Hand-over after a visit to a group that trims and deburrs large castings and mouldings by hand. They can't staff the work, and the dust is a health problem. They want a floor-mounted six-axis machining robot with a head for two air spindles. With the head off, the same arm loads parts. Across this trade we expect to sell 1,000 a year.

**It must**
- carry 50 kg, with its centre of gravity up to 150 mm ahead of the flange and 100 mm off its axis
- reach 2,061 mm from the swing axis to the wrist centre, since fences and tables are set out for that
- serve tables all round: half a turn each way, and the forearm over the top from level in front to level behind
- move at 150°/s or more in swing, shoulder and elbow, and 200°/s in the wrist
- repeat within ±0.1 mm
- with the head on, tilt the tool 60° and roll it 75°, both ways
- weigh under 650 kg with its head, for their crane
- meet IP54 among chips and oil mist, and take fresh grease without a cover coming off
- on an emergency stop or power cut, hold its position and cut the spindles' air (ISO 10218-1).

**It must fit**
- tools to ISO 9409-1-80-6-M8
- floor plates with M20 anchors at (±195, ±153) and (±153, ±195) mm from the swing axis, and 16 mm pins at (80, −205) and (−80, 205), x to the rear, y to the robot's right
- their spindles, 0.7 and 0.3 kW, with clamping necks of 43 and 36 mm
- 400 V three-phase, 4 kW, and air at 7 bar. The control cabinet is a separate order.

Works cost should stay under €25,000 without the cabinet.

We build machinery: machining, gear cutting, grinding, sheet metal, welding, heat treatment, paint and assembly in house, with foundries, forges, moulders and drive, bearing and electronics suppliers on call.

## Design

**Reach and loads**

1. **Link lengths.** The shoulder sits 145 mm ahead of the swing axis. The lower arm is 870 and the forearm 1,025, offset 210 above the elbow: 145 + 870 + √(1,025² + 210²) = 2,061 mm. The offset lets the wrist motors lie above the elbow motor, 47 mm clear of it.

2. **A motor at the elbow, not a parallel link.** A link would move the 13 kg motor and 26 kg reducer down to the turret and save 39 × 9.81 × 0.87 = 333 N m at the shoulder. But a parallelogram folds flat within 180°, and the forearm has to turn a full 180°. A drive at the elbow gives −80° to +206°, and still 250° in all when the guard tube ends it at +170° (see below).

3. **Torque per axis.** The load's centre lies 175 + 150 = 325 mm from the bend axis, or 340 with the side offset. Link masses are estimates: lower arm 77 kg, elbow and forearm 78, wrist 28.

| Axis | Needs, N m | Motor × ratio × efficiency | Rated, N m |
|---|---|---|---|
| Shoulder | 490 × 2.26 + 9.81 × (77 × 0.45 + 78 × 1.1 + 28 × 1.95) = 2,825 | 28.6 × 141 × 0.85 | 3,400 |
| Elbow | 490 × 1.39 + 9.81 × (78 × 0.23 + 28 × 1.08) = 1,154 | 12.7 × 145 × 0.85 | 1,560 |
| Roll | 490 × 0.34 + about 20 = 187 | 3.2 × 98 × 0.75 | 230 |
| Bend | 187 | 3.2 × 93 × 0.75 | 225 |
| Turn | 490 × 0.1 = 49 | reducer's limit | 160 |

   The swing lifts nothing. It accelerates about 560 kg m² at full stretch, and its 4,900 N m peak reaches 180°/s in about 0.4 s.

4. **Iron below, aluminium above.** Base and turret are ductile iron, where mass costs no lifting torque. The links are A356-T6. Elbow housing and forearm, an estimated 33 kg of castings, would gain some 54 kg in iron. At 1.1 m that is 580 N m, about all the shoulder's reserve. The forearm tube, 128 mm outside with an 8 mm wall, sees about 700 N m at rest, or 8 MPa.

**Half a turn each way, with a stop**

5. **A stop that gives way first.** A 40 mm post on the turret against a fixed 24 mm lug would stop asin(32 / 212) = 8.7° short of half a turn. So the post pushes a dog 43 mm along a bar, either way, until it meets a polyurethane ring at ±183°. The peak torque gives 4,900 / 0.212 = 23 kN, or 6 MPa on the ring. Running into it at full speed adds ½ × 560 × 3.14² = 2.8 kJ: ring, post and yoke have yet to be worked out for that, before release.

6. **A hollow swing axis.** The motor stands 150 mm behind the axis and drives a ring-shaped wheel, so eight lines rise through a 60 mm tube. A slack turn in the base shares the twist.

**Turning the wrist from behind the elbow**

7. **Motors behind, reducers in front.** Three 5 kg motors at the wrist would add 154 N m at elbow and shoulder, and take cables across a rolling joint. They sit behind the elbow's gear case and drive three concentric shafts of 45, 28 and 15 mm. With the reducers back there too, the 15 mm shaft would carry 160 N m: 240 MPa, and 18° of twist over 795 mm. With the reducer in the nose it carries about 6 N m.

8. **One wrist motor, three times.** Turn could use a smaller one. The cost aim decides for 3,000 a year of one size, with one plug set and one spare.

9. **Screws over the bridge.** The fork's ring holds the bend reducer with thirteen M6 screws. Eight go in from between the cheeks. Where the bridge blocks a driver, five go in from the reducer's side, under the cap.

**The lower arm's twist**

10. **A frame inside the casting.** With the arm upright and the forearm level, every swing start twists the arm. A cast-in frame leads that load round the top window, whose corners have 20 mm radii. I estimate 50 MPa there in the fastest move, against a fatigue limit of 55 to 60. That is thin and must be tested. A crack would drop forearm and load, so the casting must grow thicker round the window until sum and test give a safe margin, at some cost in shoulder torque. Until then that margin is missed: how thick the casting must be has to be worked out, with the guard tube's way through the window kept free. The low window, with corners down to 10 mm and no frame, needs the same sum. The model that follows doesn't have the thicker casting, and its release waits for that, for the swing stop's sums (see above) and for the air fuses' test (see below).

**Cables, hose and head**

11. **One guard tube, two loops.** From turret to elbow the lines run in a 38 mm tube whose links lock at 100 mm radius, 6.25 diameters of the thickest line. One clamp on the shoulder reducer, one on the elbow reducer and two in the arm hold it. The spindles' air runs in a hose on the forearm, with a reserve bow that slides through a guide.

12. **Spindles square to each other.** A slit aluminium block clamps both necks, so turning the wrist changes tools without a changer.

**Making 1,000 a year**

- Base, turret, links, wrist castings and covers: sand-cast and milled. This volume pays for patterns, and welded boxes would need more hours each. Draft is 1° to 2° on most faces, and the seats carry stock for milling.
- Gears: 16MnCr5, turned, hobbed and case-hardened. Teeth stay as quenched, so each is cut thin for backlash.
- Shafts and sleeves: turned or sawn, ground on their seats.
- Stop dog: cast in 42CrMo4, then hardened.
- Arm caps, connector panel and hose post: laser-cut.
- Bought: motors with brakes and absolute encoders, cycloidal reducers with their main bearings, lapped mitre pairs, spindles, seals, plugs and valves.

**Assembly and service**

1. Build the swing joint upside down on the bench: reducer into turret, then base.
2. Add swing motor, shoulder reducer and motor, lower arm, elbow and its motor.
3. Bolt on the forearm; fit roll shaft and roll reducer.
4. Bolt on the wrist base while its hub is bare and a straight driver passes. Then fit fork, bend reducer, bridge screws, cap, cross shafts, nose reducer and flange.
5. Slide the two inner shafts in from behind; close the gear case with motor plate and motors.
6. Fit harness, connector panel, head and hose. Set zero with a key across the notches, and a pin at the bend.

Every gear room and reducer has a grease inlet and outlet outside.

**Check against the brief**

- 50 kg at the stated offsets: met in holding torque on every axis, but missed in the lower arm, which has no safe margin against fatigue (see above). The reducers' tilting ratings are to be confirmed with their supplier.
- Reach: met, 2,061 mm.
- Half a turn each way: met in joint range, ±180°, but missed with the arm far forward, where the cable loop touches the base (see below).
- Forearm over the top: met in joint range, 206°. From about 176° the guard tube bears on the arm and a wrist motor: to be tested. So the controller ends the elbow's travel at 170°, and the lower arm leans 10° back to lay the forearm level behind: 170 + 10 = 180°. That leaves only 6° on an estimate, so measure on the first arm where the tube begins to bear.
- Speed: met in motor speed, 178°/s or more in the main axes, 250°/s or more in the wrist. Lifting the full load at full stretch at 150°/s takes 2,825 × 2.62 / 0.85 = 8.7 kW from the 4.5 kW shoulder motor, or 1,154 × 2.62 / 0.85 = 3.6 kW from the 2 kW elbow motor, so in short bursts only: to be tested. With roll and bend adding, the turn motor runs at 4,496 of 4,500 rpm.
- Repeatability ±0.1 mm: to be tested. The swing gears' 0.28 mm of play is 0.16 mm at full reach when the swing reverses, so fine cuts should approach from one side. The wrist gears' play and the reducers' lost motion come on top and must be added up before the test.
- Tilt and roll with the head on: met as controller limits, −125° to +70° and ±90°; the hose's draw is to be tested. The wrist has no hard stops, and beyond these limits the hose tears. So an air fuse, screwed between each outlet of the air set and its fitting, is there to shut off a torn tube before it whips. That it trips on a tear, and not when a spindle starts, is to be tested.
- Mass: met, 556 kg with the head, against 650.
- IP54: to be tested, once the connector panel has a gasket, which the model lacks.
- Grease without opening covers: met.
- Safe stop: brakes on all six motors and a dump valve for the air; to be tested. The shoulder's brake must hold 2,825 / 141 = 20 N m; the brakes' ratings are still to be settled with the motor supplier.
- Flange, floor plate and spindle necks: met, with six M8 on an 80 mm circle round a 50 mm pilot, 22 mm anchor holes and 16 mm pin holes at the places asked for, and clamp bores of 43 and 36 mm.
- Supply: 400 V met, 4 kW missed at the peaks. A swing start peaks at 4,900 × 3.14 / 0.85 = 18 kW, and the fast lift above can add its 8.7 kW, so 4 kW can hold only as an average: that and the air pressure at the spindles are to be tested. The buyer has to say whether the supply bears such peaks. If not, the cabinet, which the model leaves out, must get capacitors to cover them.
- Cost: not costed, so €25,000 isn't shown; prices and hours must be summed for that. Castings, the shared wrist motor and bought reducers serve it.

Also still open: with the arm more than 45° forward and the swing past ±120°, the shoulder's cable loop brushes the base's yoke. A shorter loop would bend too tightly, so this needs a trial too. A smooth rail along the yoke's back, sloping down at both ends, must carry the loop over the stop's dog and rings, clear of the post; the trial must show how the tube wears and that the lower arm passes the rail. How low the loop hangs there has to be measured first, since it sets the rail's height and slope; the model doesn't have the rail.

design.py (build123d, millimetres) builds the pieces and their assembly, and ends with product, the parts list, where each made piece names the folder of its shop programs. Its other words: bodies: what moves as one, the first standing still; joins: how the copies of a body hold; joints: a tree, each at 0 in the pose drawn; stops: copies that meet at the end of a range; couples: gears, screws, belts and cables; followers: pushed along until they touch; cables: drawn only; order: each copy with the way it comes from, and how far; show: about six seconds of the product at work; stands: false if it is held, hung or bolted down; mounted: what a wall, door or bench holds; pushed: stays until it is moved on; yearly: how many are made in a year; spec: the ratings, loads, sizes and flows of such a product; turn: leaves its place by turning; drives: what moves each axis; tools: tool points with their payload. Part 1 of 6:

FILE: design.py
"""Six-axis machining robot: 50 kg payload, 2061 mm reach, with an air-spindle head."""

import functools
import math
from bisect import bisect
from collections import namedtuple
from itertools import accumulate

from build123d import *


# ---------------------------------------------------------------- axes and pose
SHOULDER_OFFSET, SHOULDER_HEIGHT = 145, 540
LOWER_ARM, ELBOW_OFFSET, FOREARM, WRIST_LENGTH = 870, 210, 1025, 175
LEAN, RISE, BEND = 25, 9, -4  # lower arm back from upright, forearm above level, flange against the forearm

# Each link has its own frame: -x forward, +y to the far side, z up.
FLOOR = Location()
SHOULDER = Pos(-SHOULDER_OFFSET, 0, SHOULDER_HEIGHT)
LOWER = SHOULDER * Rot(0, LEAN, 0)
UPPER = LOWER * Pos(0, 0, LOWER_ARM) * Rot(0, RISE - LEAN, 0)
WRIST = UPPER * Pos(-FOREARM, 0, ELBOW_OFFSET)
HAND = WRIST * Rot(0, BEND, 0)

FRONT, REAR, NEAR, FAR, UP, DOWN = (-1, 0, 0), (1, 0, 0), (0, -1, 0), (0, 1, 0), (0, 0, 1), (0, 0, -1)
DRAFT, LEAST_DRAFT, STOCK, LEAD_IN = 2, 1.2, 3, 0.5  # degrees on castings; machining stock; chamfer on seats and shaft ends
SLIP, CLOSE_FIT, PRESS, LIGHT_PRESS = 0.05, 0.03, 0.02, 0.01  # on the shaft's diameter; the close fit is for the pilots of motors and main reducers
KEYED_FIT = 0.04  # what is ground off the long shafts' stock size
END_PLAY, STACK_PLAY = 0.1, 0.4  # along a shaft: at one spacer or seat, and behind a stack of several pieces
ZERO_MARK = (6, 3)  # width and depth of the notches that a setting key spans when a joint stands at zero

# ---------------------------------------------------------------- standard parts
PITCH = {3: 0.5, 4: 0.7, 5: 0.8, 6: 1, 8: 1.25, 10: 1.5, 12: 1.75, 16: 2}  # ISO 261 coarse
CLEARANCE = {3: 3.4, 4: 4.5, 5: 5.5, 6: 6.6, 8: 9, 10: 11, 12: 13.5}  # ISO 273 medium
CAP_HEAD = {3: (5.5, 2.5), 4: (7, 3), 5: (8.5, 4), 6: (10, 5), 8: (13, 6), 10: (16, 8), 12: (18, 10)}  # ISO 4762: head, key

Key = namedtuple("Key", "width height length sunk form", defaults=("A",))  # DIN 6885: form A has round ends, B square ones
LARGE_KEY, MEDIUM_KEY, SMALL_KEY = Key(8, 7, 40, 4), Key(8, 7, 25, 4), Key(5, 5, 20, 3)
ROLL_KEY, TUBE_KEY = Key(14, 6, 28, 4), Key(8, 5, 22, 3.1)  # the low keys of DIN 6885-3, for hollow shafts
MITRE_KEY, CROSS_KEY, CHEEK_KEY = Key(8, 7, 14, 4), Key(4, 4, 10, 2.5, "B"), Key(4, 4, 14, 2.5, "B")

# A pilot or a round dowel centres each piece, and a diamond pin only clocks it: its head has a little play, and yields along the line between the two
Dowel = namedtuple("Dowel", "d length play", defaults=(0,))  # in reamed holes, half of it in each piece; round ones are ISO 2338 m6
MAIN_DOWEL, MEDIUM_DOWEL, SMALL_DOWEL = Dowel(10, 30, 0.08), Dowel(8, 20, 0.06), Dowel(6, 20, 0.05)
ROUND_DOWEL, BAR_PIN = SMALL_DOWEL._replace(play=0), Dowel(12, 80)
DIAMOND_LAND, DIAMOND_WAIST = 0.2, 0.7  # a head's two lands, and its width across the relieved sides, as shares of the diameter

Bearing = namedtuple("Bearing", "number bore outside width grams")  # ISO 15
CENTRE_BEARING, ROLL_BEARING = Bearing(6818, 90, 115, 13, 280), Bearing(6812, 60, 78, 10, 105)
BEND_BEARING, TURN_BEARING = Bearing(6808, 40, 52, 7, 33), Bearing(6805, 25, 37, 7, 22)
WRIST_BEARING, CROSS_BEARING = Bearing(6908, 40, 62, 12, 112), Bearing(6001, 12, 28, 8, 22)
NECK_BEARING, STUB_BEARING = Bearing("7908A", 40, 62, 12, 110), Bearing("7902A", 15, 28, 7, 16)  # angular contact, in pairs face to face

# Drawn cup needle bearing HK1412
NEEDLE_BEARING_BORE = 14  # shaft diameter, inside the needles
NEEDLE_BEARING_OD = 20  # outside diameter, once pressed in
NEEDLE_BEARING_L = 12  # width
NEEDLE_BEARING_NEEDLE = 2  # needle diameter
NEEDLE_BEARING_N = 19  # needles
NEEDLE_BEARING_WALL = 1.0  # cup wall

Seal = namedtuple("Seal", "form bore outside width grams")  # DIN 3760: form AS has a dust lip
TUBE_SEAL, ROLL_SEAL, WRIST_SEAL = Seal("A", 70, 90, 10, 45), Seal("A", 45, 62, 8, 24), Seal("AS", 40, 62, 7, 27)
SEAL_GAP, O_RING, O_RING_GROOVE = 0.5, (36, 2), (36.8, 2.65)  # beside a seal; bore and cord, squeezed by a fifth; its groove's diameter and width

Circlip = namedtuple("Circlip", "shaft thick groove width edge back lug wide gap hole grams")  # DIN 471
PINION_CLIP, STUB_CLIP = Circlip(25, 1.2, 23.9, 1.3, 1.7, 3, 4.4, 4, 4.2, 2, 1.8), Circlip(15, 1, 14.3, 1.1, 1.1, 2.2, 3.6, 3.4, 3.3, 1.7, 0.7)

Plug = namedtuple("Plug", "thread pitch height reach amps")  # angled circular motor plugs; height and reach place the cable's mouth
ENCODER_PLUG, SMALL_PLUG, POWER_PLUG, SOCKET_HEIGHT = Plug(17, 1, 15, 30, 3), Plug(23, 1, 15, 30, 30), Plug(40, 1.5, 23, 55, 70), 16

Motor = namedtuple("Motor", "rating side flange pilot circle screw shaft reach key stator brake encoder kg plug")
SWING_MOTOR = Motor("3.7 kW 23.5 N m", 180, 18, 114.3, 200, 12, 28, 80, LARGE_KEY, 145, 50, 45, 21, POWER_PLUG)
SHOULDER_MOTOR = Motor("4.5 kW 28.6 N m", 180, 18, 114.3, 200, 12, 28, 80, LARGE_KEY, 165, 50, 45, 25, POWER_PLUG)
ELBOW_MOTOR = Motor("2 kW 12.7 N m", 130, 12, 110, 145, 8, 24, 55, MEDIUM_KEY, 135, 42, 38, 13, SMALL_PLUG)
WRIST_MOTOR = Motor("1 kW 3.2 N m", 90, 9, 80, 100, 6, 16, 40, SMALL_KEY, 105, 40, 35, 5, SMALL_PLUG)
MOTOR_COLLAR, MOTOR_SPIGOT, MOTOR_BEARING = 6, 4, 11  # shaft shoulder, pilot height, bearing width
MOTOR_VOLTS, MOTOR_TOP_SPEED = 400, 4500  # all are wound for 1.3 N m an ampere, and give 340 V at the fastest axis's 4350 rpm

Fitting = namedtuple("Fitting", "tube thread pitch across")  # straight push-in air fittings
SUPPLY_FITTING, SPINDLE_FITTING, NOSE_FITTING, FITTING_HEIGHT, FITTING_THREAD = Fitting(12, 16, 1.5, 22), Fitting(10, 12, 1.5, 17), Fitting(8, 10, 1, 14), 22, 7
WASHER, END_WASHER = (24, 13, 2.5), (15, 5.3, 1.2)  # ISO 7089 M12, ISO 7093 M5

# Solid polyurethane on a steel plate with a stud; at the drives' peak torque they bear 6 to 10 MPa
Buffer = namedtuple("Buffer", "d height plate stud reach")
SHOULDER_BUFFER, ELBOW_BUFFER = Buffer(80, 40, 4, 12, 20), Buffer(50, 25, 3, 10, 18)

# Two-stage cycloidal reducers, each with two discs, three cranks and its own main bearings
Reducer = namedtuple("Reducer", "name ratio flange thick body height case_circle case_screws out_circle out_screws pilot crank sun kg outlet_at clamp_at")
SWING_REDUCER = Reducer("hollow cycloidal reducer 1960 N m", 29, 372, 40, 320, 95, 344, 12, 220, 12, 150, 98, 124, 54, 270, ())
SHOULDER_REDUCER = Reducer("cycloidal reducer 3500 N m", 141, 326, 30, 284, 100, 304, 16, 200, 18, 110, 72, 50, 43, 337.5, (315, 270))
ELBOW_REDUCER = Reducer("cycloidal reducer 1570 N m", 145, 280, 25, 238, 95, 260, 12, 160, 12, 90, 58, 40, 26, 180, (150,))
REDUCER_SPIGOT, REDUCER_PILOT, THROW = 8, 5, 1.5
REAR_RACE, FRONT_RACE, DISCS, CRANK_GEAR = (4, 18), (58, 72), ((19, 37), (39, 57)), (-18, -8)  # from the case's seat
ROLL_RATIO, BEND_RATIO, TURN_RATIO = 31, 41, 77

Gear = namedtuple("Gear", "module teeth width")  # 20 degree involute
SWING_PINION, CENTRE_WHEEL = Gear(2.5, 22, 22), Gear(2.5, 98, 20)
ROLL_PINION, ROLL_WHEEL = Gear(1.5, 24, 18), Gear(1.5, 76, 16)
BEND_PINION, BEND_WHEEL = Gear(1.5, 30, 18), Gear(1.5, 70, 16)
TURN_PINION, TURN_WHEEL = Gear(1.5, 36, 16), Gear(1.5, 64, 14)
CHEEK_PINION, CHEEK_WHEEL = Gear(1.5, 36, 12), Gear(1.5, 68, 12)
BACKLASH = {2.5: 0.14, 1.5: 0.1, 2: 0.06}  # on each gear, by module: the spur gears' teeth stay as they are quenched, the mitres' are lapped
SHIM = 0.5  # chosen behind each mitre gear to set its mesh, and behind the neck's bearings to preload them
Mitre = namedtuple("Mitre", "module teeth width bore hub back key shim")  # back: from the cone's apex to the shoulder
BEND_MITRE, TURN_MITRE = Mitre(2, 26, 8, 25, 40, 46, MITRE_KEY, 35), Mitre(2, 18, 7, 12, 22, 28, CROSS_KEY, 18)
MITRE_SCREW_AT, MITRE_SCREW, DIMPLE = 39, 8, 1.5  # a set screw in each bend mitre's hub, and its seat in the shaft


def centres(pinion, wheel):
    return pinion.module * (pinion.teeth + wheel.teeth) / 2


def tip(gear):
    return gear.module * (gear.teeth + 2)


# ---------------------------------------------------------------- base
FOOT, FOOT_THICK, ANCHORS, LOCATORS = 460, 38, (195, 153), (80, 205)
DECK, DECK_THICK, GUSSET = 160, 30, 30
BOX_END, BOX_WIDTH, BOX_HEIGHT, BOX_WALL = 310, 220, 150, 20
PANEL_THICK, PANEL_SCREWS, PANEL_SOCKETS, PANEL_AIR, PANEL_EARTH = 6, (100, 65), ((-62, 0), (62, 0)), (0, -40), (35, -47)
HARNESS_SOCKET, SOCKET_WINDOW, SOCKET_SCREWS, SOCKET_DEPTH = (43, 113, 28), (35, 86), (32, 103), 45  # 16B rectangular housing
BOARD, BOARD_CORNER, BOARD_HOLE, BOARD_HOLES, BOARD_AT, BOARD_STANDOFF = (64, 44, 1.6), 2, 3.2, (56, 36), (0, 31), 10
CELL_BOX, CELL_BOX_AT, CELL_BOX_SCREWS, EARTH_LUG = (54, 32, 18), (0, -9), 62, 2
TUBE_BORE, TUBE_TOP, TUBE_PRESS = 60, 332, 0.09
DUMP_VALVE, VALVE_FLANGE, VALVE_BOSS, VALVE_SCREWS = (30, 26, 64), (52, 8), (24, 8), 42
BASE_EARTH, COIL = (72, 0), 108  # COIL: how far from the axis the lines lie in their slack turn
Line = namedtuple("Line", "d spot level")  # its place in the cable tube, and the height of its turn in the base
HARNESS = {"air": Line(SUPPLY_FITTING.tube, (-20, 0), 28), "earth": Line(4, (-13, 16), 36.5), "arm power": Line(16, (0, 0), 47), "shoulder power": Line(14, (-7, -19), 63),
           "arm signals": Line(11, (3, 20), 76), "swing power": Line(13, (20, -5), 89), "shoulder encoder": Line(7, (9, -19), 100), "swing encoder": Line(7, (19, 12), 108)}
# The turret's post pushes a dog along a bar, either way, until it meets a polyurethane ring: so the swing axis finds its stop only past half a turn.
OVERRUN, STOP_RADIUS, STOP_POST = 3, 212, 40  # degrees from a main axis's limit to its buffer; the post's circle and diameter
STOP_BAR, BAR_AT, BAR_LENGTH, BAR_PIN_AT, BAR_PLAY, STOP_RING = 40, (268, 198), 370, 161, 0.25, (80, 64)
YOKE, YOKE_TOP, DOG_WAY, DOG_PLAY = (92, 380), 238, 148, 0.3  # the dog's sole runs just over the way, which keeps it upright
DOG, DOG_HUB, DOG_HORN, HORN_ROOT = [(-79, 14, 5), (-28, -53, 5), (37, -53, 5), (37, 52, 30), (-79, 52, 5)], 60, 24, -33  # as cast, about the bar
DOG_TRAVEL = round(STOP_RADIUS * math.sin(math.radians(OVERRUN)) + (STOP_POST + DOG_HORN) / 2)
YOKE_GAP = DOG_HUB + 2 * (DOG_TRAVEL + STOP_RING[1])

# ---------------------------------------------------------------- turret
TURRET_FOOT = DECK + SWING_REDUCER.height
PLATTER, PLATTER_TOP, GEAR_ROOM, GEAR_CEILING = 420, 335, 296, 306
SWING_CENTRES, PEDESTAL_TOP, PEDESTAL = centres(SWING_PINION, CENTRE_WHEEL), 360, 190
CENTRE_WHEEL_AT = TURRET_FOOT + 23  # on the reducer's input sleeve
SHOULDER_DISC, SHOULDER_SEAT, SHOULDER_MOTOR_SEAT = 380, 20, -36
COWL, COWL_BORE, COWL_RIM = 252, 232, -115
COWL_RIBS, COWL_RIB = (5, 50), 14  # degrees from the rear, and thickness
CREST_SPOTS = {-41: [(-43, 148), (43, 148)], -32: [(20, 186)]}  # spare threads for a cable bracket, by the y of their seats
CREST = [(-125, 130, 10), (-12, 243, 22), (52, 243, 22), (112, 140, 10)]  # about the shoulder axis
TURRET_LEG = [(280, -195, -60, -112, 52, 3.5, 0), (335, -228, -60, -104, 40, 3.5, 0), (400, -284, -58, -66, 18, 4, 0),
              (470, -318, -44, -40, 15, 4, 0), (540, -326, -30, -26, 12, 4, 0)]  # height, x from and to, y from and to
STOP_POST_LENGTH, STOP_POST_SUNK, STOP_EAR = 90, 50, [(-255, 249, 3), (-170, 249, 3), (-170, 324, 3), (-255, 318, 16)]
STOP_LEVEL, STOP_END, PORT_SEAT = 192, 238, 328  # y of the shoulder's buffers and of their blocks' ends
SHOULDER_STOPS = [[(-102, 331, 5), (-176, 265, 3), (-171, 259, 3), (-64, 259, 10), (-64, 318, 10)],  # each begins with its seat
                  [(141, 370.8, 3), (55, 367.2, 3), (56, 350, 5), (78, 338, 12), (78, 284, 12), (118, 284, 12), (118, 340, 12), (142, 354, 5)]]
TUBE_WAY, GROMMET_AT, GROMMET_SEAT = 80, 333, 6.3

# ---------------------------------------------------------------- lower arm
ARM_SEAT = SHOULDER_SEAT + SHOULDER_REDUCER.height
ELBOW_SEAT = 95
HEAD_SEAT = ELBOW_SEAT + ELBOW_REDUCER.height
ARM_PARTING, ARM_WALL = 205, 14
HUB, HUB_PLATE, HUB_RIM, HUB_RECESS = 340, 25, 238, 302
HEAD, HEAD_PLATE, HEAD_RIM, HEAD_RECESS = 276, 25, 266, 238
ARM_ROWS = [(90, -136, 136, 126, 230), (190, -124, 124, 123, 236), (300, -113, 113, 126, 243), (450, -103, 103, 131, 250),
            (610, -98, 98, 136, 256), (720, -100, 100, 138, 259), (800, -112, 112, 140, 261)]  # along, x from and to, y from and to
ARM_ROOM = [(100, -132, 132, 126, 230), *ARM_ROWS[1:4], (590, -99, 99, 136, 255), (660, -98, 98, 162, 257), (725, -100, 100, 186, 259), (790, -108, 108, 192, 260)]
ARM_FULLNESS, ARM_STEP, ARM_STEP_END = 8, 610, 745
# The swing twists the arm: a cast frame inside the step leads that load round the top window, and runs on to the elbow's riser
ARM_FRAME = [(142, 565), (175, 610), (204, 690), (222, 745), (222, 800)]  # y and z of its inner face
FRAME_TROUGH, FRAME_TROUGH_AT = 50, (-5, 183)  # the guard tube's way over its sill
ARM_HOLE, ARM_HOLE_AT = 50, 545
LOW_WINDOW = [(-88, 182, 12), (-12, 182, 12), (-12, 238, 12), (-62, 262, 16), (-88, 240, 10)]
TOP_WINDOW = [(-62, 618, 20), (48, 618, 20), (48, 700, 20), (-62, 700, 20)]
CAP_THICK = 2
ARM_LUG, ARM_LUG_THICK, ARM_EYE, ARM_EYE_AT = [(92, 712, 2), (134, 726, 10), (138, 762, 10), (96, 790, 2)], 24, 12, (120, 744)  # for the transport bracket
LINER, LOW_WALL, TOP_WALL = 3, [(120, 175), (122, 272)], [(134, 610), (174, 708)]
GUARD_TUBE = 38  # the harness's bought guard tube, bore 32, of ball-jointed links that lock at a radius of 100
ArmClamp = namedtuple("ArmClamp", "x z inside outside")  # its place, and its seats on the far wall
LOW_CLAMP, TOP_CLAMP, ARM_CLAMP_HEIGHT = ArmClamp(-40, 340, 226, 242), ArmClamp(0, ARM_HOLE_AT, 236, 252), 31
CLAMP_WALL, CLAMP_WIDTH, CASE_CLAMP_AT = 4, 14, (6, 35)  # a case clamp's screw and ring, from the reducer's flange
GUIDE_PLAY = 8  # round the guard tube, in the guide under the shoulder reducer
ARM_EARTH, ARM_EARTH_SEAT = (-50, 218), 225

# ---------------------------------------------------------------- elbow housing
CASE_FRONT, CASE_BACK, CASE_FLOOR, PLATE_THICK = -260, -130, -226, 18
ELBOW_DISC, ELBOW_DISC_FACE, ELBOW_PARTING, ELBOW_MOTOR_SEAT = 312, 58, 74, 44
WRIST_CENTRES = centres(ROLL_PINION, ROLL_WHEEL)
ROLL_MOTOR_AT, BEND_MOTOR_AT, TURN_MOTOR_AT = 0, 135, 225  # degrees about the forearm's axis, from the far side
CASE_OUTLINE, CASE_WALL = [(86, -125, 30), (130, -76, 40), (130, 84, 25), (95, 125, 50), (-114, 117, 56), (-114, -117, 52)], 20
CASE_ROOM = [(-30, -90, 20), (12, -70, 30), (48, -37, 30), (108, -24, 20), (108, 36, 20), (50, 92, 25), (-88, 92, 36), (-88, -90, 34)]
PLATE_OUTLINE = [(-20, -116, 25), (22, -90, 30), (36, -62, 12), (47, -46, 12), (127, -45, 12), (127, 82, 22), (93, 122, 47), (-111, 114, 53), (-111, -114, 49)]
PLATE_SCREWS = [(-101, 0), (-45, 106), (20, 107), (78, 100), (110, 62), (8, -85), (-45, -106)]
PLATE_DOWELS = [(-12, 106), (-20, -103)]
GUARD = [(-190, 70, 4), (-190, 94, 2), (-128, 94, 4), (-114, 84, 10), (84, 82, 14), (112, 0, 4), (100, -4, 4), (74, 70, 4)]  # rib from the gear case round the elbow motor
ELBOW_WEB = [(-108, 124, 60), (-244, 124, 10), (-184, -50, 60)]  # from the disc's top to its underside
ELBOW_NECK, ELBOW_NECK_FACE = [(-238, 124, 8), (-218, 62, 14), (-100, 62, 8), (-20, 130, 4), (-20, 154, 4), (-234, 154, 8)], 128  # stiffens the web on the far side
ELBOW_LUG, ELBOW_LUG_TOP, ELBOW_BUFFER_AT = [(-236, 172, 5), (-257, 160, 5), (-257, 92, 3), (-196, 100, 4)], 220, (33, 190)  # buffers: from the wedge's point, and y
ELBOW_RIBS, ELBOW_RIB = (-25, -55, -85), 9  # degrees from the rear, and thickness
BRACKET_SPOTS, BRACKET_SEAT, UPPER_BRACKET = [(-236, 264), (-190, 264)], -112, (48, 22)  # the upper pair: how much higher and deeper
AIR_PAD, AIR_PAD_FACE = (-200, 140), -117
HARNESS_BOX, HARNESS_BOX_AT, HARNESS_WAY, HARNESS_WAY_AT = (100, 100, 60), (-146, 12), 38, (-170, 10)
BOX_FOOT, BOX_SCREWS, BOX_PITCH, BOX_SOCKET, BOX_PLUG = 6, 42, 30, 14, 36
INSERT_SPOTS, INSERT_REACH = {"arm power": (-8.5, 0), "arm signals": (6.5, -7.5), "air": (6, 7.5)}, 10  # the lines' holes in the way's seal, and how far it enters the box

# ---------------------------------------------------------------- forearm and wrist, from the wrist centre
ROOT = FOREARM + CASE_FRONT
ROOT_FLANGE, ROOT_FLANGE_THICK, ROOT_CIRCLE, ROOT_CONE, ROOT_STEP = 200, 18, 178, (158, 142), 605
FOREARM_TUBE, FOREARM_WALL, COLLAR, COLLAR_FACE, COLLAR_END = 128, 8, 160, 200, 268
CLAMP_PADS, CLAMP_SEAT, CLAMP_SCREWS = (250, 680), 83, 44
ROLL_BODY, ROLL_DEPTH, ROLL_FLANGE, ROLL_OUTPUT, ROLL_CIRCLE = 130, 50, 14, 120, 145
NECK_FACE, NECK_FLANGE, NECK_FLANGE_THICK, NECK, NECK_BORE = 178, 126, 18, 74, 56
NECK_SCREWS, NECK_BEARINGS, NECK_SPACER, NECK_SHIM = (53.5, 9), (48, 110), 50 - SHIM, 50
MITRE_ROOM, MITRE_ROOM_END, BEND_ZERO_AT, NOSE_PORTS_AT = 58, 12, 100, -106
WRIST_HUB, WRIST_HUB_FACE, WRIST_HUB_CIRCLE = 98, 48, 80
RING, RING_FACES, RING_BORE, RING_CIRCLE, RING_STEP = 188, (50, 66), 150, 168, 20
BEND_FLANGE, BEND_BODY, BEND_OUTPUT, BEND_CAP_TOP, BEND_CAP_CIRCLE = 16, 140, 100, 114, 172
CHEEK_CENTRES = centres(CHEEK_PINION, CHEEK_WHEEL)
CHEEK_INSIDE, CHEEK_FLOOR, CHEEK_RIM, COVER_TOP, COVER_WALL = -49.5, -60, -78, -98, 6
GASKET, SQUEEZE = 1, 0.2
CHEEK_OUTLINE = [(78, 0, 60), (76, 40, 14), (36, 71, 25), (-46, 71, 25), (-116, 40, 14), (-118, 0, 60), (-116, -40, 14), (-46, -71, 25), (36, -71, 25), (76, -40, 14)]
CHEEK_ROOM = [(0, 0, 56), (-CHEEK_CENTRES, 0, 32.5)]  # two circles and their tangents
COVER_SCREWS = [(x, side * z) for x, z in ((65, 31), (29, 61), (-42, 61), (-106, 32)) for side in (1, -1)]
FORK_FACE, NOSE, NOSE_CIRCLE, NOSE_PILOT, NOSE_OUTPUT = -118, 112, 98, 60, 80
TOOL_FLANGE, TOOL_FLANGE_THICK, TOOL_CIRCLE, TOOL_PILOT = 100, 15, 80, 50  # ISO 9409-1-80-6-M8
SLEEVE_FLANGE, SLEEVE_CIRCLE, SLEEVE_END = 62, 52, -65
CHEEK_GEARS = -71

# Long shafts: outside, bore, front end, rear end, key
Shaft = namedtuple("Shaft", "outside bore front rear key")
ROLL_SHAFT, BEND_SHAFT, TURN_SHAFT = Shaft(45, 34, 226, 831, ROLL_KEY), Shaft(28, 20, 140, 859, TUBE_KEY), Shaft(15, 0, 104, 899, SMALL_KEY)
SHAFT_KEY_AT = 16
ROLL_WHEEL_AT, BEND_WHEEL_AT, TURN_WHEEL_AT = -252, -193, -165  # their front ends, from the elbow
BEND_STUB_AT, TURN_STUB_AT = 29, 14.5
PINION_BEARING_AT = -230  # the rear face of the bearings that carry the far ends of the roll and bend pinions

# ---------------------------------------------------------------- machining head
ADAPTER_THICK, BLOCK_FLANGE, BLOCK_END, BLOCK_WIDTH, BLOCK_HEIGHTS = 15, 10, -320, 58, (-58, 8)
BLOCK_FACE = -WRIST_LENGTH - ADAPTER_THICK
SPINDLE_AT, SPINDLE_NECK, NOSE_SPINDLE_AT, NOSE_SPINDLE_NECK, NOSE_SPINDLE_DEPTH = -255, 43, -25, 36, 24
BLOCK_SPIGOT, BLOCK_RELIEF, BLOCK_RELIEF_AT = (30, 4), 22, -284
SLIT, CROSS_SLIT_AT, CLAMP_SCREWS_AT = 2, -293, [(BLOCK_RELIEF_AT, -6), (BLOCK_RELIEF_AT, -44), (-307, -50.5)]  # two screws for the spindle, one for the nose spindle
POST_THICK, POST_WIDTH, POST_TOP, HOSE, GLAND_THREAD = 6, 40, 180, 26, 15


# ================================================================ modelling helpers
def facing(point, way):
    """The plane through a point that looks along an axis. Its own x is the link's x, or y if it looks along x."""
    return Plane(point, x_dir=(0, 1, 0) if way[0] else (1, 0, 0), z_dir=way)


def side(y):
    """A link's side view (x, z) at depth y."""
    return facing((0, y, 0), NEAR)


def polar(radius, degrees):
    return radius * math.cos(math.radians(degrees)), radius * math.sin(math.radians(degrees))


def circle_of(diameter, count, start=0.0):
    return [polar(diameter / 2, start + 360 * k / count) for k in range(count)]


def corners_of(width, height, radius=None, at=(0, 0)):
    return [(at[0] + a * width / 2, at[1] + b * height / 2, *([] if radius is None else [radius])) for a, b in ((1, 1), (-1, 1), (-1, -1), (1, -1))]


def blended(corners):
    """For each corner (x, y, radius) of a closed outline: where its arc starts and ends, its centre and its turn."""
    arcs = []
    for before, corner, after in zip([corners[-1], *corners], corners, [*corners[1:], corners[0]]):
        p, radius = Vector(corner[:2]), corner[2] if len(corner) > 2 else 0
        a, b = (Vector(before[:2]) - p).normalized(), (Vector(after[:2]) - p).normalized()
        half = math.radians(a.get_angle(b)) / 2
        arcs.append((p + a * (radius / math.tan(half)), p + b * (radius / math.tan(half)),
                     p + (a + b).normalized() * (radius / math.sin(half)) if radius else p, 1 if a.cross(b).Z < 0 else -1))
    return arcs


def outline(plane, corners):
    """A face with rounded corners."""
    arcs, edges = blended(corners), []
    for (start, end, centre, _), following in zip(arcs, [*arcs[1:], arcs[0]]):
        if (start - end).length > 1e-6:
            middle = centre + ((start + end) / 2 - centre).normalized() * (start - centre).length
            edges.append(Edge.make_three_point_arc(start, middle, end))
        if (following[0] - end).length > 1e-6:
            edges.append(Edge.make_line(end, following[0]))
    face = Face(Wire(edges))
    return plane * (face if face.normal_at().Z > 0 else -face)


def grown(corners, by):
    """The same outline, offset outward."""
    turn = 1 if sum(a[0] * b[1] - a[1] * b[0] for a, b in zip(corners, [*corners[1:], corners[0]])) > 0 else -1
    moved = []
    for before, corner, after in zip([corners[-1], *corners], corners, [*corners[1:], corners[0]]):
        p = Vector(corner[:2])
        a, b = (p - Vector(before[:2])).normalized(), (Vector(after[:2]) - p).normalized()
        q = p + Vector(a.Y + b.Y, -a.X - b.X) * (turn * by / (1 + a.dot(b)))
        moved.append((q.X, q.Y, max(corner[2] + by * (1 if a.cross(b).Z * turn > 0 else -1), 0.5)))
    return moved


def belted(circles):
    """The corners of the outline that wraps a large circle and a smaller one to its left."""
    (x0, _, r0), (x1, _, r1) = circles
    lean = math.degrees(math.asin((r0 - r1) / (x0 - x1)))
    wide, slim = (90 + lean) / 2, (90 - lean) / 2
    large = [(x0 + x, y, r0) for x, y in (polar(r0 / math.cos(math.radians(wide)), a) for a in (-wide, wide))]
    return large + [(x1 + x, y, r1) for x, y in (polar(r1 / math.cos(math.radians(slim)), 180 + a) for a in (-slim, slim))]


def round_disc(corners, radius):
    """Closes an open outline, anticlockwise, round a circle about the origin."""
    first, last = (math.degrees(math.atan2(y, x) + way * math.acos(radius / math.hypot(x, y))) for (x, y, _), way in ((corners[-1], 1), (corners[0], -1)))
    step = (last - first) % 360 / 3
    return corners + [(*polar(radius / math.cos(math.radians(step / 2)), first + (k + 0.5) * step), radius) for k in range(3)]


def turn(plane, profile, mode=Mode.ADD):
    """Revolves a profile of (radius, height, blend) about the plane's normal."""
    half = Plane(plane.origin, x_dir=plane.x_dir, z_dir=-plane.y_dir)
    return revolve(outline(half, profile), Axis(plane.origin, plane.z_dir), mode=mode)


def rod(plane, diameter, start, end, bore=0, mode=Mode.ADD):
    return turn(plane, [(bore / 2, start), (diameter / 2, start), (diameter / 2, end), (bore / 2, end)], mode)


def prism(plane, corners, start, end, mode=Mode.ADD):
    return extrude(outline(plane.offset(start), corners), end - start, dir=plane.z_dir, mode=mode)


def drafted(plane, corners, low, high, edge=0, draft=DRAFT):
    """A slab that is widest on the plane and tapers both ways, with its end edges rounded."""
    with BuildPart() as slab:
        for height, way in ((high, 1), (-low, -1)):
            if height:
                face = outline(plane, corners)
                extrude(face if way > 0 else -face, height, taper=draft)
        if edge:
            levels = slab.faces().filter_by(GeomType.PLANE).filter_by(Axis(plane.origin, plane.z_dir))
            fillet([e for f in levels if f.center().distance_to_plane(plane) ** 2 > 0.01 for e in f.edges()], edge)
    return slab.part


def stop_block(corners, parting, level, end):
    """A block that stands from the parting toward the far side, and has this outline at y = level."""
    return drafted(side(parting), grown(corners, (level - parting) * math.tan(math.radians(LEAST_DRAFT))), parting - end, 0, draft=LEAST_DRAFT)


def stop_face(start, end, level, along, way=1):
    """A place on a block's side between two corners; it leans with the draft."""
    a, b = (Vector(x, level, z) for x, z, _ in (start, end))
    run = (b - a).normalized()
    return Plane(a + run * along, x_dir=run, z_dir=Vector(FAR).cross(run) * way + Vector(FAR) * math.tan(math.radians(LEAST_DRAFT)))


def roof(plane, length, width):
    """Cuts the stock above a plane so that it falls away to both sides of the parting, for draft."""
    across, fall = Plane(plane.origin, x_dir=plane.y_dir, z_dir=plane.x_dir), width / 2 * math.tan(math.radians(1.05))
    prism(across, [(0, 0), (width / 2, -fall), (width / 2, 10), (-width / 2, 10), (-width / 2, -fall)], -length / 2, length / 2, Mode.SUBTRACT)


def blend(builder, radius):
    """Fillets the corners that the last feature has made."""
    fillet(builder.edges(Select.NEW), radius)


# ---------------------------------------------------------------- sculpted bodies
def arm_section(x, y0, y1, z0, z1, n, mid, slope):
    """The outline across X at x: y0 to y1 wide at height mid, z0 to z1 high. n: 2 an ellipse, 8 nearly square."""
    y, half, edges = (y0 + y1) / 2, (y1 - y0) / 2, []
    for high in (z1 - mid, z0 - mid):
        lean = min(slope * abs(high), 0.6 * half)
        turns = [k * math.pi / 400 for k in range(401)]
        rise = [abs(math.sin(t)) ** (2 / n) if 0 < k < 400 else 0 for k, t in enumerate(turns)]
        fine = [Vector(x, y + (half - lean * r) * math.copysign(abs(math.cos(t)) ** (2 / n), math.cos(t)), mid + high * r) for t, r in zip(turns, rise)]
        run = [0, *accumulate((b - a).length for a, b in zip(fine, fine[1:]))]
        spots = [(bisect(run, s := run[-1] * k / 20) - 1, s) for k in range(1, 20)]
        points = [fine[0], *(fine[i] + (fine[i + 1] - fine[i]) * ((s - run[i]) / (run[i + 1] - run[i])) for i, s in spots), fine[-1]]
        ways = [Vector(0, -lean, way * high).normalized() * (run[-1] / 20) for way in (1, -1)]
        edges.append(Edge.make_spline(points, ways, parameters=list(range(21)), scale=False))
    return Wire(edges)


def evened(rows, count=14):
    """Rows at even steps, on curves that pass through the given ones and never overshoot them."""
    steps = [b[0] - a[0] for a, b in zip(rows, rows[1:])]
    rates = [[(v - u) / h for u, v in zip(a, b)] for a, b, h in zip(rows, rows[1:], steps)]
    slopes = [rates[0], *([2 * p * q / (p + q) if p * q > 0 else 0 for p, q in zip(a, b)] for a, b in zip(rates, rates[1:])), rates[-1]]
    out = []
    for i in range(count):
        s, k = i * sum(steps) / (count - 1), 0
        while k < len(steps) - 1 and s > steps[k]:
            s, k = s - steps[k], k + 1
        t, h = s / steps[k], steps[k]
        out.append([(1 + 2 * t) * (1 - t) ** 2 * a + t * (1 - t) ** 2 * h * p + t * t * (3 - 2 * t) * b + t * t * (t - 1) * h * q
                    for a, b, p, q in zip(rows[k], rows[k + 1], slopes[k], slopes[k + 1])])
    return out


def sculpted(rows, wall=0):
    """A smooth upright body through rows (z, x from, x to, y from, y to, fullness, parting), or the room inside it."""
    upright = Plane((0, 0, 0), x_dir=UP, z_dir=FAR)
    rows = [(z, x0 + wall, x1 - wall, y0 + wall, y1 - wall, n, mid) for z, x0, x1, y0, y1, n, mid in rows]
    return Solid.make_loft([upright * arm_section(*row, math.tan(math.radians(DRAFT))) for row in evened(rows)])


# ---------------------------------------------------------------- machined features: each plane looks out of the metal
class Skim(namedtuple("Skim", "name plane d inside spigot stock", defaults=(0, False, 10))):
    """A round flat face, open inside, or with a spigot left standing."""

    def cut(self):
        rod(self.plane, self.d, 0, self.stock, self.inside if self.spigot else 0, Mode.SUBTRACT)


class Bore(namedtuple("Bore", "name plane d depth cored fit", defaults=(0, True))):
    """A round seat with a lead-in; cored is the hole that it is opened from."""

    def cut(self):
        r = self.d / 2
        mouth = [(r, -LEAD_IN), (r + LEAD_IN, 0)] if self.fit else [(r, 0)]
        turn(self.plane, [(0, -self.depth), (r, -self.depth), *mouth, (0, 0)], Mode.SUBTRACT)


class Pocket(namedtuple("Pocket", "name plane corners stock hollow", defaults=(None,))):
    """A flat floor, cleared within an outline; hollow is an outline where there is no metal."""

    def cut(self):
        prism(self.plane, self.corners, 0, self.stock, Mode.SUBTRACT)


class BackFace(namedtuple("BackFace", "name plane path sweep")):
    """A screw seat behind a flange, swept by a disc cutter on a circle of that diameter."""
    cutter, width = 63, 8

    def cut(self):
        with BuildSketch(self.plane) as seat:
            if self.sweep >= 360:
                Circle((self.path + self.cutter) / 2)
                Circle((self.path - self.cutter) / 2, mode=Mode.SUBTRACT)
            else:
                SlotArc(Edge.make_circle(self.path / 2, start_angle=-self.sweep / 2, end_angle=self.sweep / 2), self.cutter)
        extrude(seat.sketch, self.width, dir=self.plane.z_dir, mode=Mode.SUBTRACT)


class Holes(namedtuple("Holes", "name plane spots d depth thread pitch sink above reamed", defaults=(0, 0, None, 0, False))):
    """Drilled holes. thread: tapped depth; sink: (diameter, metal above the plane) of a spot face; above: metal over the plane."""

    @property
    def drill(self):
        return round((self.d - self.pitch) * 10) / 10 if self.thread else self.d

    def places(self, lift=0):
        return [self.plane.location * Pos(x, y, lift) for x, y in self.spots]

    def cut(self):
        r, core = self.d / 2, self.drill / 2
        steps = [(core, -self.thread), (r, -self.thread)] if 0 < self.thread < self.depth else []
        mouth = [(r, 0), (self.sink[0] / 2, 0), (self.sink[0] / 2, self.sink[1]), (0, self.sink[1])] if self.sink else [(r, self.above), (0, self.above)]
        shape = [(0, -self.depth), (core if steps else r, -self.depth), *steps, *mouth]
        hole = Solid.revolve(outline(Plane.XZ, shape), 360, Axis.Z)
        add([place * hole for place in self.places()], mode=Mode.SUBTRACT)

    def threads(self):
        return [{"male": False, "d": self.d, "pitch": self.pitch, "from": list(a.position), "to": list(b.position)}
                for a, b in zip(self.places(), self.places(-self.thread))] if self.thread else []


def tapped(name, plane, spots, size, thread, through=False, pitch=None, **more):
    pitch = pitch or PITCH[size]
    return Holes(name, plane, spots, size, thread if through else thread + 3 * pitch, thread, pitch, **more)


def cleared(name, plane, spots, size, depth, **more):
    return Holes(name, plane, spots, CLEARANCE[size], depth, **more)


def dowelled(name, plane, spots, dowel, depth=0):
    return Holes(name, plane, spots, dowel.d, depth or dowel.length / 2 + 2, reamed=True)


def mating(holes, plane, depth=0):
    """The same holes in the face that lies on theirs."""
    return holes._replace(plane=plane, spots=[(x, -y) for x, y in holes.spots], depth=depth or holes.depth)


def radial(place, radius, degrees, z):
    """The plane that looks out of a round face about a place's z."""
    return Plane(place * Rot(0, 0, degrees) * facing((radius, 0, z), REAR).location)


def machine(features):
    for feature in features:
        feature.cut()


# ---------------------------------------------------------------- turned pieces and gears
class Round(namedtuple("Round", "outside inside sharp bevel", defaults=((), (), LEAD_IN))):
    """A turned piece along z from 0: its steps as (diameter, where the step ends), outside and inside, the heights of shoulders without a chamfer, and the chamfer on its top rim."""

    @property
    def length(self):
        return self.outside[-1][1]

    def line(self, inside=False):
        """The (radius, z) points of one side, with lead-in chamfers on its outer corners."""
        steps, way, points = self.inside if inside else self.outside, -1 if inside else 1, []
        starts = [0, *(end for _, end in steps)]
        for k, (d, end) in enumerate(steps):
            for z, other, along in ((starts[k], k - 1, 1), (end, k + 1, -1)):
                drop = way * (d - steps[other][0]) / 2 if 0 <= other < len(steps) else 9
                edge = self.bevel if z == self.length and not inside else LEAD_IN
                broken = [(d / 2 - way * edge, z), (d / 2, z + along * edge)][::along]
                points += broken if d and z not in self.sharp and drop > 1.5 * LEAD_IN and end - starts[k] > 2 * LEAD_IN else [(d / 2, z)]
        return points or [(0, 0), (0, self.length)]

    def profile(self):
        return self.line() + self.line(True)[::-1]


class Groove(namedtuple("Groove", "name shaft d start width")):
    """A groove round a shaft along z."""

    def cut(self):
        rod(Plane.XY, self.shaft + 1, self.start, self.start + self.width, self.d, Mode.SUBTRACT)


def clip_groove(clip, start):
    return Groove("circlip groove", clip.shaft, clip.groove, start, clip.width)


def gap_outline(module, teeth):
    """One flank of an involute tooth gap that lies about +x, from root to past the tip."""
    pitch, angle = module * teeth / 2, math.radians(20)
    base, root = pitch * math.cos(angle), pitch - 1.25 * module
    half = (math.pi * module + 2 * BACKLASH[module]) / 4 / pitch - math.tan(angle) + angle
    rolled = lambda r: math.sqrt(r * r / base**2 - 1) - math.acos(base / r) if r > base else 0
    radii = [root + 2.4 * module * k / 6 for k in range(7)]
    return [polar(r, math.degrees(half + rolled(r))) for r in radii]


def gap_face(flank):
    other = [(x, -y) for x, y in flank]
    return Face(Wire([Edge.make_spline([Vector(p) for p in flank]), Edge.make_line(flank[-1], other[-1]),
                      Edge.make_spline([Vector(p) for p in other[::-1]]), Edge.make_line(other[0], flank[0])]))


def cut_teeth(gear, start):
    """Spur teeth with one tooth on +x."""
    gap = Solid.extrude(Pos(0, 0, start) * gap_face(gap_outline(gear.module, gear.teeth)), (0, 0, gear.width))
    add([Rot(0, 0, (k + 0.5) * 360 / gear.teeth) * gap for k in range(gear.teeth)], mode=Mode.SUBTRACT)


def keyway_top(bore, key):
    return bore / 2 + key.height - key.sunk + 0.3


def cut_hub_keyway(bore, key, start, end):
    top = keyway_top(bore, key)
    prism(Plane.XY, corners_of(top, key.width, at=(top / 2, 0)), start, end, Mode.SUBTRACT)


def key_seat(shaft, key, z):
    """The floor of a keyway on the +x side of a shaft along z."""
    return Plane((shaft / 2 - key.sunk, 0, z), x_dir=UP, z_dir=REAR)


class Keyway(namedtuple("Keyway", "name plane width length stock")):
    """A round-ended slot above its floor."""

    def cut(self):
        prism(self.plane, corners_of(self.length, self.width, self.width / 2), 0, self.stock, Mode.SUBTRACT)


def keyway(shaft, key, z, tight=0):
    """For a key with square ends, the slot runs on by its radius."""
    return Keyway("keyway", key_seat(shaft, key, z), key.width - tight, key.length + key.width * (key.form == "B"), key.sunk + PRESS)


def zero_mark(plane, inner, outer, degrees=180):
    """A notch in a face, between two radii."""
    width, depth = ZERO_MARK
    return Keyway("zero mark", Plane(plane.location * Rot(0, 0, degrees) * Pos((inner + outer) / 2, 0, -depth)), width, outer - inner, depth)


def set_screw_hole(hub, bore, z):
    return Holes("set screw", facing((0, hub / 2, z), FAR), [(0, 0)], 5, (hub - bore) / 2 + 2, (hub - bore) / 2 + 2, PITCH[5])


def dimple(z, way=FAR):
    """The seat of a bend mitre's set screw."""
    return Holes("set screw seat", facing((0, way[1] * BEND_MITRE.bore / 2, z), way), [(0, 0)], 5.2, DIMPLE, above=1)


def in_mesh(driver, turned, towards, follower):
    """The angle at which a gear meshes with one that is turned so far and sees it in that direction."""
    return towards + 180 - (180 - (towards - turned) * driver.teeth) / follower.teeth


def mitre_mate(place, way, mitre):
    """The place of the mitre gear that meshes with one at this place."""
    own = Plane(place)
    across = (own.z_dir - way).normalized()
    return Plane(own.origin, x_dir=own.x_dir - across * (2 * own.x_dir.dot(across)), z_dir=way).location * Rot(0, 0, 180 / mitre.teeth)


# ================================================================ base
def motor_holes(motor):
    return circle_of(motor.circle, 4, 45)


def case_holes(reducer):
    return circle_of(reducer.case_circle, reducer.case_screws, 180 / reducer.case_screws)


def output_holes(reducer):
    return circle_of(reducer.out_circle, reducer.out_screws, 180 / reducer.out_screws)


def case_dowel(reducer, plane, depth=0):
    return dowelled("reducer dowel", plane, [(-reducer.case_circle / 2, 0)], MAIN_DOWEL, depth)


def carrier_dowel(reducer, plane):
    return dowelled("carrier dowel", plane, [(-reducer.out_circle / 2, 0)], MAIN_DOWEL)


def grease_port(name, plane, spot, depth, **more):
    return Holes(name, plane, [spot], 8, depth, min(depth, 12), 1, **more)  # M8x1


DECK_TOP, DECK_UNDER = facing((0, 0, DECK), UP), facing((0, 0, DECK - DECK_THICK), DOWN)
PANEL_SEAT = facing((BOX_END, 0, BOX_HEIGHT / 2), REAR)
PANEL_SPOTS = [(a * PANEL_SCREWS[0], b * PANEL_SCREWS[1]) for a in (-1, 0, 1) for b in (-1, 1)]
BASE_BOLTS = cleared("carrier screws", DECK_UNDER, output_holes(SWING_REDUCER), 12, DECK_THICK)
PANEL_HOLES = tapped("panel screws", PANEL_SEAT, PANEL_SPOTS, 6, 12)
BASE_DOWEL, BASE_EARTH_HOLE = carrier_dowel(SWING_REDUCER, DECK_TOP), tapped("earth screw", DECK_UNDER, [BASE_EARTH], 6, 13)
BAR_PIN_HOLE = dowelled("stop bar pin", facing((BOX_END, BAR_PIN_AT, BAR_AT[1]), REAR), [(0, 0)], BAR_PIN, YOKE[0] - 8)
BAR_HOLES = [Holes("stop bar hole", facing((BAR_AT[0], way[1] * YOKE[1] / 2, BAR_AT[1]), way), [(0, 0)], STOP_BAR + BAR_PLAY, (YOKE[1] - YOKE_GAP) / 2) for way in (FAR, NEAR)]
DOG_FLOOR = Pocket("dog's way", facing((BAR_AT[0] + 4, 0, DOG_WAY), UP), corners_of(YOKE[0] + 28, YOKE_GAP, 10), YOKE_TOP - DOG_WAY)
BASE_CUTS = [
    Pocket("sole", facing((0, 0, 0), DOWN), corners_of(BOX_END + FOOT / 2 + 100, FOOT + 90, 42, ((BOX_END - FOOT / 2) / 2, 0)), 4, corners_of(270, 270, 135)),
    Skim("screw seat", DECK_UNDER, 248, 56, stock=4),
    Bore("cable tube seat", DECK_UNDER, TUBE_SEAL.bore, DECK_THICK + REDUCER_PILOT, 60),
    BASE_BOLTS,
    Skim("spigot top", DECK_TOP.offset(REDUCER_PILOT - 1), 190, 56, stock=5),
    Skim("reducer seat", DECK_TOP, 330, SWING_REDUCER.pilot - SLIP, True, 5),
    Holes("anchor holes", facing((0, 0, FOOT_THICK - 2), UP), [(a * x, b * y) for x, y in (ANCHORS, ANCHORS[::-1]) for a in (1, -1) for b in (1, -1)], 22, FOOT_THICK - 2, sink=(44, 3)),
    Pocket("panel seat", PANEL_SEAT, corners_of(YOKE[1] + 60, YOKE_TOP + 60, 26, (0, (YOKE_TOP - BOX_HEIGHT) / 2)), 7, corners_of(150, 80, 10)),
    PANEL_HOLES, BASE_DOWEL, BASE_EARTH_HOLE, DOG_FLOOR, BAR_PIN_HOLE, *BAR_HOLES, zero_mark(DECK_TOP, 138, 156),
    Pocket("datum flat", facing((0, 0, FOOT_THICK + 1), DOWN), corners_of(24, 90, 10, (-FOOT / 2 - 9, 0)), FOOT_THICK + 1),
    Holes("locating holes", facing((0, 0, 0), DOWN), [(way * LOCATORS[0], way * LOCATORS[1]) for way in (1, -1)], 16, 20, reamed=True),
]

@functools.cache
def base_casting():
    sole = Plane.XY.offset(-STOCK)
    with BuildPart() as base:
        add(drafted(sole, corners_of(FOOT, FOOT, 45), 0, FOOT_THICK + STOCK, 5))
        turn(Plane.XY, [(0, 0), (176, 0), (172, 122, 30), (150, 146, 12), (149, DECK + STOCK), (80, DECK + STOCK, 2), (79, DECK + REDUCER_PILOT + 2), (0, DECK + REDUCER_PILOT + 2)])
        blend(base, 12)
        add(drafted(sole, corners_of(BAR_AT[0] - 100, BOX_WIDTH + 6, 6, ((BAR_AT[0] + 100) / 2, 0)), 0, BOX_HEIGHT + STOCK, 4, 1.2))
        blend(base, 6)
        with BuildPart(mode=Mode.PRIVATE) as gusset:
            add(drafted(sole, corners_of(66, GUSSET, 12, (183, 0)), 0, 125))
            prism(side(0), [(140, 0), (226, 0), (226, FOOT_THICK + 4), (164, 112), (140, 112)], -GUSSET, GUSSET, Mode.INTERSECT)
        add([Rot(0, 0, angle) * gusset.part for angle in (90, 180, 270)])
        blend(base, 5)
        # the box ends in a yoke, whose two horns carry the swing stop
        add(drafted(sole, corners_of(*YOKE, 8, (BOX_END + 6 - YOKE[0] / 2, 0)), 0, YOKE_TOP + STOCK, 4, LEAST_DRAFT))
        blend(base, 5)
        gap = corners_of(YOKE[0] + 40, YOKE_GAP - 4, 4)
        add(drafted(facing((BAR_AT[0], 0, YOKE_TOP), UP), gap, DOG_WAY + STOCK - YOKE_TOP, 0, draft=LEAST_DRAFT), mode=Mode.SUBTRACT)
    return base.part


@functools.cache
def base_core():
    under = DECK - DECK_THICK - STOCK
    with BuildPart() as core:
        turn(Plane.XY, [(0, -40), (142, -40), (146, -STOCK), (142, 108, 30), (134, under, 8), (30, under, 6), (30, DECK + 10), (27, DECK + 45), (0, DECK + 45)])
        window = corners_of(BOX_WIDTH - 2 * BOX_WALL, BOX_HEIGHT - 2 * BOX_WALL, 12)
        prism(PANEL_SEAT, window, 100 - BOX_END, 12)
        hollow = corners_of(YOKE[0] - 2 * BOX_WALL - 8, YOKE[1] - 2 * BOX_WALL - 8, 12, (BAR_AT[0], 0))  # of the yoke
        add(drafted(Plane.XY.offset(BOX_HEIGHT / 2), hollow, BOX_WALL + 2 - BOX_HEIGHT / 2, BOX_HEIGHT / 2 - BOX_WALL - 4, 8, LEAST_DRAFT))
    return core.part


def make_base():
    with BuildPart() as base:
        add(base_casting())
        add(base_core(), mode=Mode.SUBTRACT)
        machine(BASE_CUTS)
    return base.part


DOG_BORE = Holes("bar hole", Plane.XY.offset(DOG_HUB / 2), [(0, 0)], STOP_BAR + 2 * BAR_PLAY, DOG_HUB)
DOG_ENDS = [Skim("end of the hub", facing(Vector(way) * DOG_HUB / 2, way), 140, stock=STOCK + 1) for way in (UP, DOWN)]
DOG_CHEEKS = [Pocket("side of the horn", facing(Vector(way) * DOG_HORN / 2, way), corners_of(52, 128, 10, (HORN_ROOT - 32, 0)), STOCK + 1) for way in (UP, DOWN)]
DOG_SOLE = Skim("sole", facing((4, DOG_WAY + DOG_PLAY - BAR_AT[1], 0), NEAR), 104, stock=STOCK + 1)


@functools.cache
def dog_casting():
    half = DOG_HUB / 2 + STOCK
    with BuildPart() as casting:
        add(drafted(Plane.XY, DOG, 0, half))
        add(drafted(Plane.XY.offset(half), corners_of(64, 128, 10, (HORN_ROOT - 32, 0)), (DOG_HORN - DOG_HUB) / 2, 0, 3), mode=Mode.SUBTRACT)
        mirror(about=Plane.XY)
    return casting.part


def make_stop_dog():
    with BuildPart() as dog:
        add(dog_casting())
        machine([*DOG_ENDS, *DOG_CHEEKS, DOG_SOLE, DOG_BORE])
    return dog.part


# ================================================================ turret
def at_shoulder(y, way):
    return facing((-SHOULDER_OFFSET, y, SHOULDER_HEIGHT), way)


TURRET_UNDER, PEDESTAL_SEAT = facing((0, 0, TURRET_FOOT), DOWN), facing((SWING_CENTRES, 0, PEDESTAL_TOP), UP)
SHOULDER_FACE, SHOULDER_MOTOR_FACE = at_shoulder(SHOULDER_SEAT, FAR), at_shoulder(SHOULDER_MOTOR_SEAT, NEAR)
CEILING = facing((0, 0, GEAR_CEILING), DOWN)
SWING_MOTOR_HOLES = tapped("swing motor screws", PEDESTAL_SEAT, motor_holes(SWING_MOTOR), 12, 21)
SHOULDER_MOTOR_HOLES = tapped("shoulder motor screws", SHOULDER_MOTOR_FACE, motor_holes(SHOULDER_MOTOR), 12, 20)
STOP_HOLES = [tapped("buffer stud", stop_face(a, b, STOP_LEVEL, math.dist(a[:2], b[:2]) / 2), [(0, 0)], SHOULDER_BUFFER.stud, SHOULDER_BUFFER.reach + 3) for a, b, *_ in SHOULDER_STOPS]
HOIST_HOLES = tapped("hoist screws", at_shoulder(-30, NEAR), [(-42, 184), (42, 212)], 10, 20, sink=(22, 8))
CREST_HOLES = [tapped("bracket holes", at_shoulder(y, NEAR), spots, 8, 12, sink=(14, 12)) for y, spots in CREST_SPOTS.items()]
SWING_FILL = grease_port("swing grease inlet", facing((0, 0, PORT_SEAT), UP), (30, -125), 24, sink=(18, 10))
SWING_VENT = grease_port("swing grease vent", facing((0, 0, PORT_SEAT), UP), (5, 128), 24, sink=(18, 10))
SHOULDER_FILL = grease_port("shoulder grease inlet", SHOULDER_MOTOR_FACE, (-102, 0), 39)
SWING_CASE_HOLES = tapped("reducer screws", TURRET_UNDER, case_holes(SWING_REDUCER), 12, 24)
SHOULDER_CASE_HOLES = tapped("shoulder reducer screws", SHOULDER_FACE, case_holes(SHOULDER_REDUCER), 12, 24)
TURRET_DOWELS = [case_dowel(SWING_REDUCER, TURRET_UNDER), case_dowel(SHOULDER_REDUCER, SHOULDER_FACE)._replace(name="shoulder reducer dowel")]
TURRET_CUTS = [
    Skim("reducer seat", TURRET_UNDER, 524, 280, stock=6),
    Bore("stop post seat", facing((-STOP_RADIUS, 0, TURRET_FOOT), DOWN), STOP_POST, STOP_POST_SUNK),
    Bore("reducer pilot", TURRET_UNDER, SWING_REDUCER.body, REDUCER_SPIGOT + 1, GEAR_ROOM - 4),
    Bore("bearing seat", CEILING, CENTRE_BEARING.outside, CENTRE_BEARING.width, 80),
    Bore("bearing relief", CEILING, CENTRE_BEARING.outside - 8, CENTRE_BEARING.width + 2, 80, False),
    Bore("seal seat", CEILING, TUBE_SEAL.outside, CENTRE_BEARING.width + 2 + TUBE_SEAL.width, 80, False),
    SWING_CASE_HOLES,
    Pocket("step in the buffer's block", PEDESTAL_SEAT.offset(8), corners_of(PEDESTAL + 14, PEDESTAL + 106, 32), 8),
    Pocket("swing motor seat", PEDESTAL_SEAT, corners_of(PEDESTAL + 14, PEDESTAL + 70, 26), 8),
    Bore("swing motor pilot", PEDESTAL_SEAT, SWING_MOTOR.pilot, MOTOR_SPIGOT + 2, 98),
    SWING_MOTOR_HOLES, *STOP_HOLES, *TURRET_DOWELS, SWING_FILL, SWING_VENT,
    Skim("shoulder reducer seat", SHOULDER_FACE, 336, 240, stock=14),
    Bore("shoulder reducer pilot", SHOULDER_FACE, SHOULDER_REDUCER.body, REDUCER_SPIGOT + 1, 246),
    SHOULDER_CASE_HOLES,
    Skim("shoulder motor seat", SHOULDER_MOTOR_FACE, COWL_BORE - 3, 100, stock=4),
    Bore("shoulder motor pilot", SHOULDER_MOTOR_FACE, SHOULDER_MOTOR.pilot, -SHOULDER_MOTOR_SEAT + 1, 100),
    SHOULDER_MOTOR_HOLES, HOIST_HOLES, *CREST_HOLES, SHOULDER_FILL,
]


@functools.cache
def turret_casting():
    r, hub = PLATTER / 2, at_shoulder(0, FAR)
    disc, cowl, bore, seat = SHOULDER_DISC / 2, COWL / 2, COWL_BORE / 2, SHOULDER_MOTOR_SEAT - STOCK
    with BuildPart() as rib:
        add(drafted(side(-20), corners_of(disc - bore + 10, COWL_RIB, 4, ((disc + bore) / 2, 0)), 0, -20 - COWL_RIM, draft=LEAST_DRAFT))
        prism(Plane.XY, [(bore + 4, -20), (bore + 4, COWL_RIM + 8), (disc - 8, -28), (disc - 8, -20)], -COWL_RIB, COWL_RIB, Mode.INTERSECT)
    with BuildPart() as turret:
        # platter, with the pedestal of the swing motor behind the axis
        turn(Plane.XY, [(0, TURRET_FOOT - 9), (r, TURRET_FOOT - 9), (r, 292, 10), (r - 12, 304, 10), (r - 14, PLATTER_TOP - 7, 14), (30, PLATTER_TOP + 5), (0, PLATTER_TOP + 5)])
        roof(facing((0, 0, TURRET_FOOT - 5.9), DOWN), 2 * r + 10, 2 * r + 10)
        x0, x1 = SWING_CENTRES - PEDESTAL / 2, SWING_CENTRES + PEDESTAL / 2
        add(drafted(side(0), [(x0 - 2, 290, 10), (r - 30, 268, 10), (x1 + 2, 318, 20), (x1 + 2, PEDESTAL_TOP + 7, 8), (x0 - 2, PEDESTAL_TOP + 7, 8)], -PEDESTAL / 2, PEDESTAL / 2, 4))
        blend(turret, 6)
        # blocks for the shoulder's buffers
        add([stop_block(corners, 0, STOP_LEVEL, STOP_END) for corners in SHOULDER_STOPS])
        # leg, ear of the swing stop's post, shoulder disc with its motor cowl and ribs, and crest
        add(sculpted(TURRET_LEG))
        blend(turret, 8)
        add(drafted(side(0), STOP_EAR, -STOP_POST, STOP_POST, 2, LEAST_DRAFT))
        turn(hub, [(0, SHOULDER_SEAT + STOCK), (166, SHOULDER_SEAT + STOCK), (169, SHOULDER_SEAT - 2), (disc - 1, SHOULDER_SEAT - 3, 6), (disc, 0), (disc - 2, -28, 14),
                   (cowl + 5, -58, 22), (cowl, COWL_RIM, 4), (0, COWL_RIM)])
        blend(turret, 5)
        add([drafted(at_shoulder(0, NEAR), CREST, -14, 34, 6), *(SHOULDER * Rot(0, -angle, 0) * rib.part for angle in COWL_RIBS)])
        turn(hub, [(0, COWL_RIM - 1), (bore + 3, COWL_RIM - 1), (bore, seat), (53, seat), (51, 0), (122, 0, 4), (125, SHOULDER_SEAT + 20), (0, SHOULDER_SEAT + 20)], Mode.SUBTRACT)
        # two pockets leave the leg as a wall with three ribs
        for x0, x1 in ((-212, -152), (-134, -76)):
            pocket = [(x0 + 10, PLATTER_TOP + 6, 10), (x1, PLATTER_TOP + 6, 10), (x1, 404, 12), (x0 - 8, 404, 12)]
            add(drafted(side(-130), pocket, -104, 0, 6), mode=Mode.SUBTRACT)
    return turret.part


@functools.cache
def turret_core():
    with BuildPart() as core:
        turn(Plane.XY, [(0, TURRET_FOOT - 55), (GEAR_ROOM / 2, TURRET_FOOT - 55), (GEAR_ROOM / 2, GEAR_CEILING, 8), (TUBE_WAY / 2, GEAR_CEILING), (TUBE_WAY / 2, PLATTER_TOP + 30), (0, PLATTER_TOP + 30)])
        turn(facing((SWING_CENTRES, 0, 0), UP), [(0, 272), (35, 272, 5), (35, 308, 5), (50, 322, 5), (50, PEDESTAL_TOP + 45), (0, PEDESTAL_TOP + 45)])
    return core.part


def make_turret():
    with BuildPart() as turret:
        add(turret_casting())
        add(turret_core(), mode=Mode.SUBTRACT)
        machine(TURRET_CUTS)
    return turret.part


# ================================================================ lower arm
ArmEnd = namedtuple("ArmEnd", "name z d seat plate rim recess reducer")
ARM_HUB = ArmEnd("shoulder", 0, HUB, ARM_SEAT, HUB_PLATE, HUB_RIM, HUB_RECESS, SHOULDER_REDUCER)
ARM_HEAD = ArmEnd("elbow", LOWER_ARM, HEAD, HEAD_SEAT, HEAD_PLATE, HEAD_RIM, HEAD_RECESS, ELBOW_REDUCER)


def arm_bolts(end):
    return cleared(f"{end.name} carrier screws", facing((0, end.seat + end.plate, end.z), FAR), output_holes(end.reducer), 12, end.plate)


def cap_holes(end):
    return tapped(f"{end.name} cap screws", facing((0, end.rim, end.z), FAR), circle_of((end.d + end.recess) / 2, 6), 5, 12)
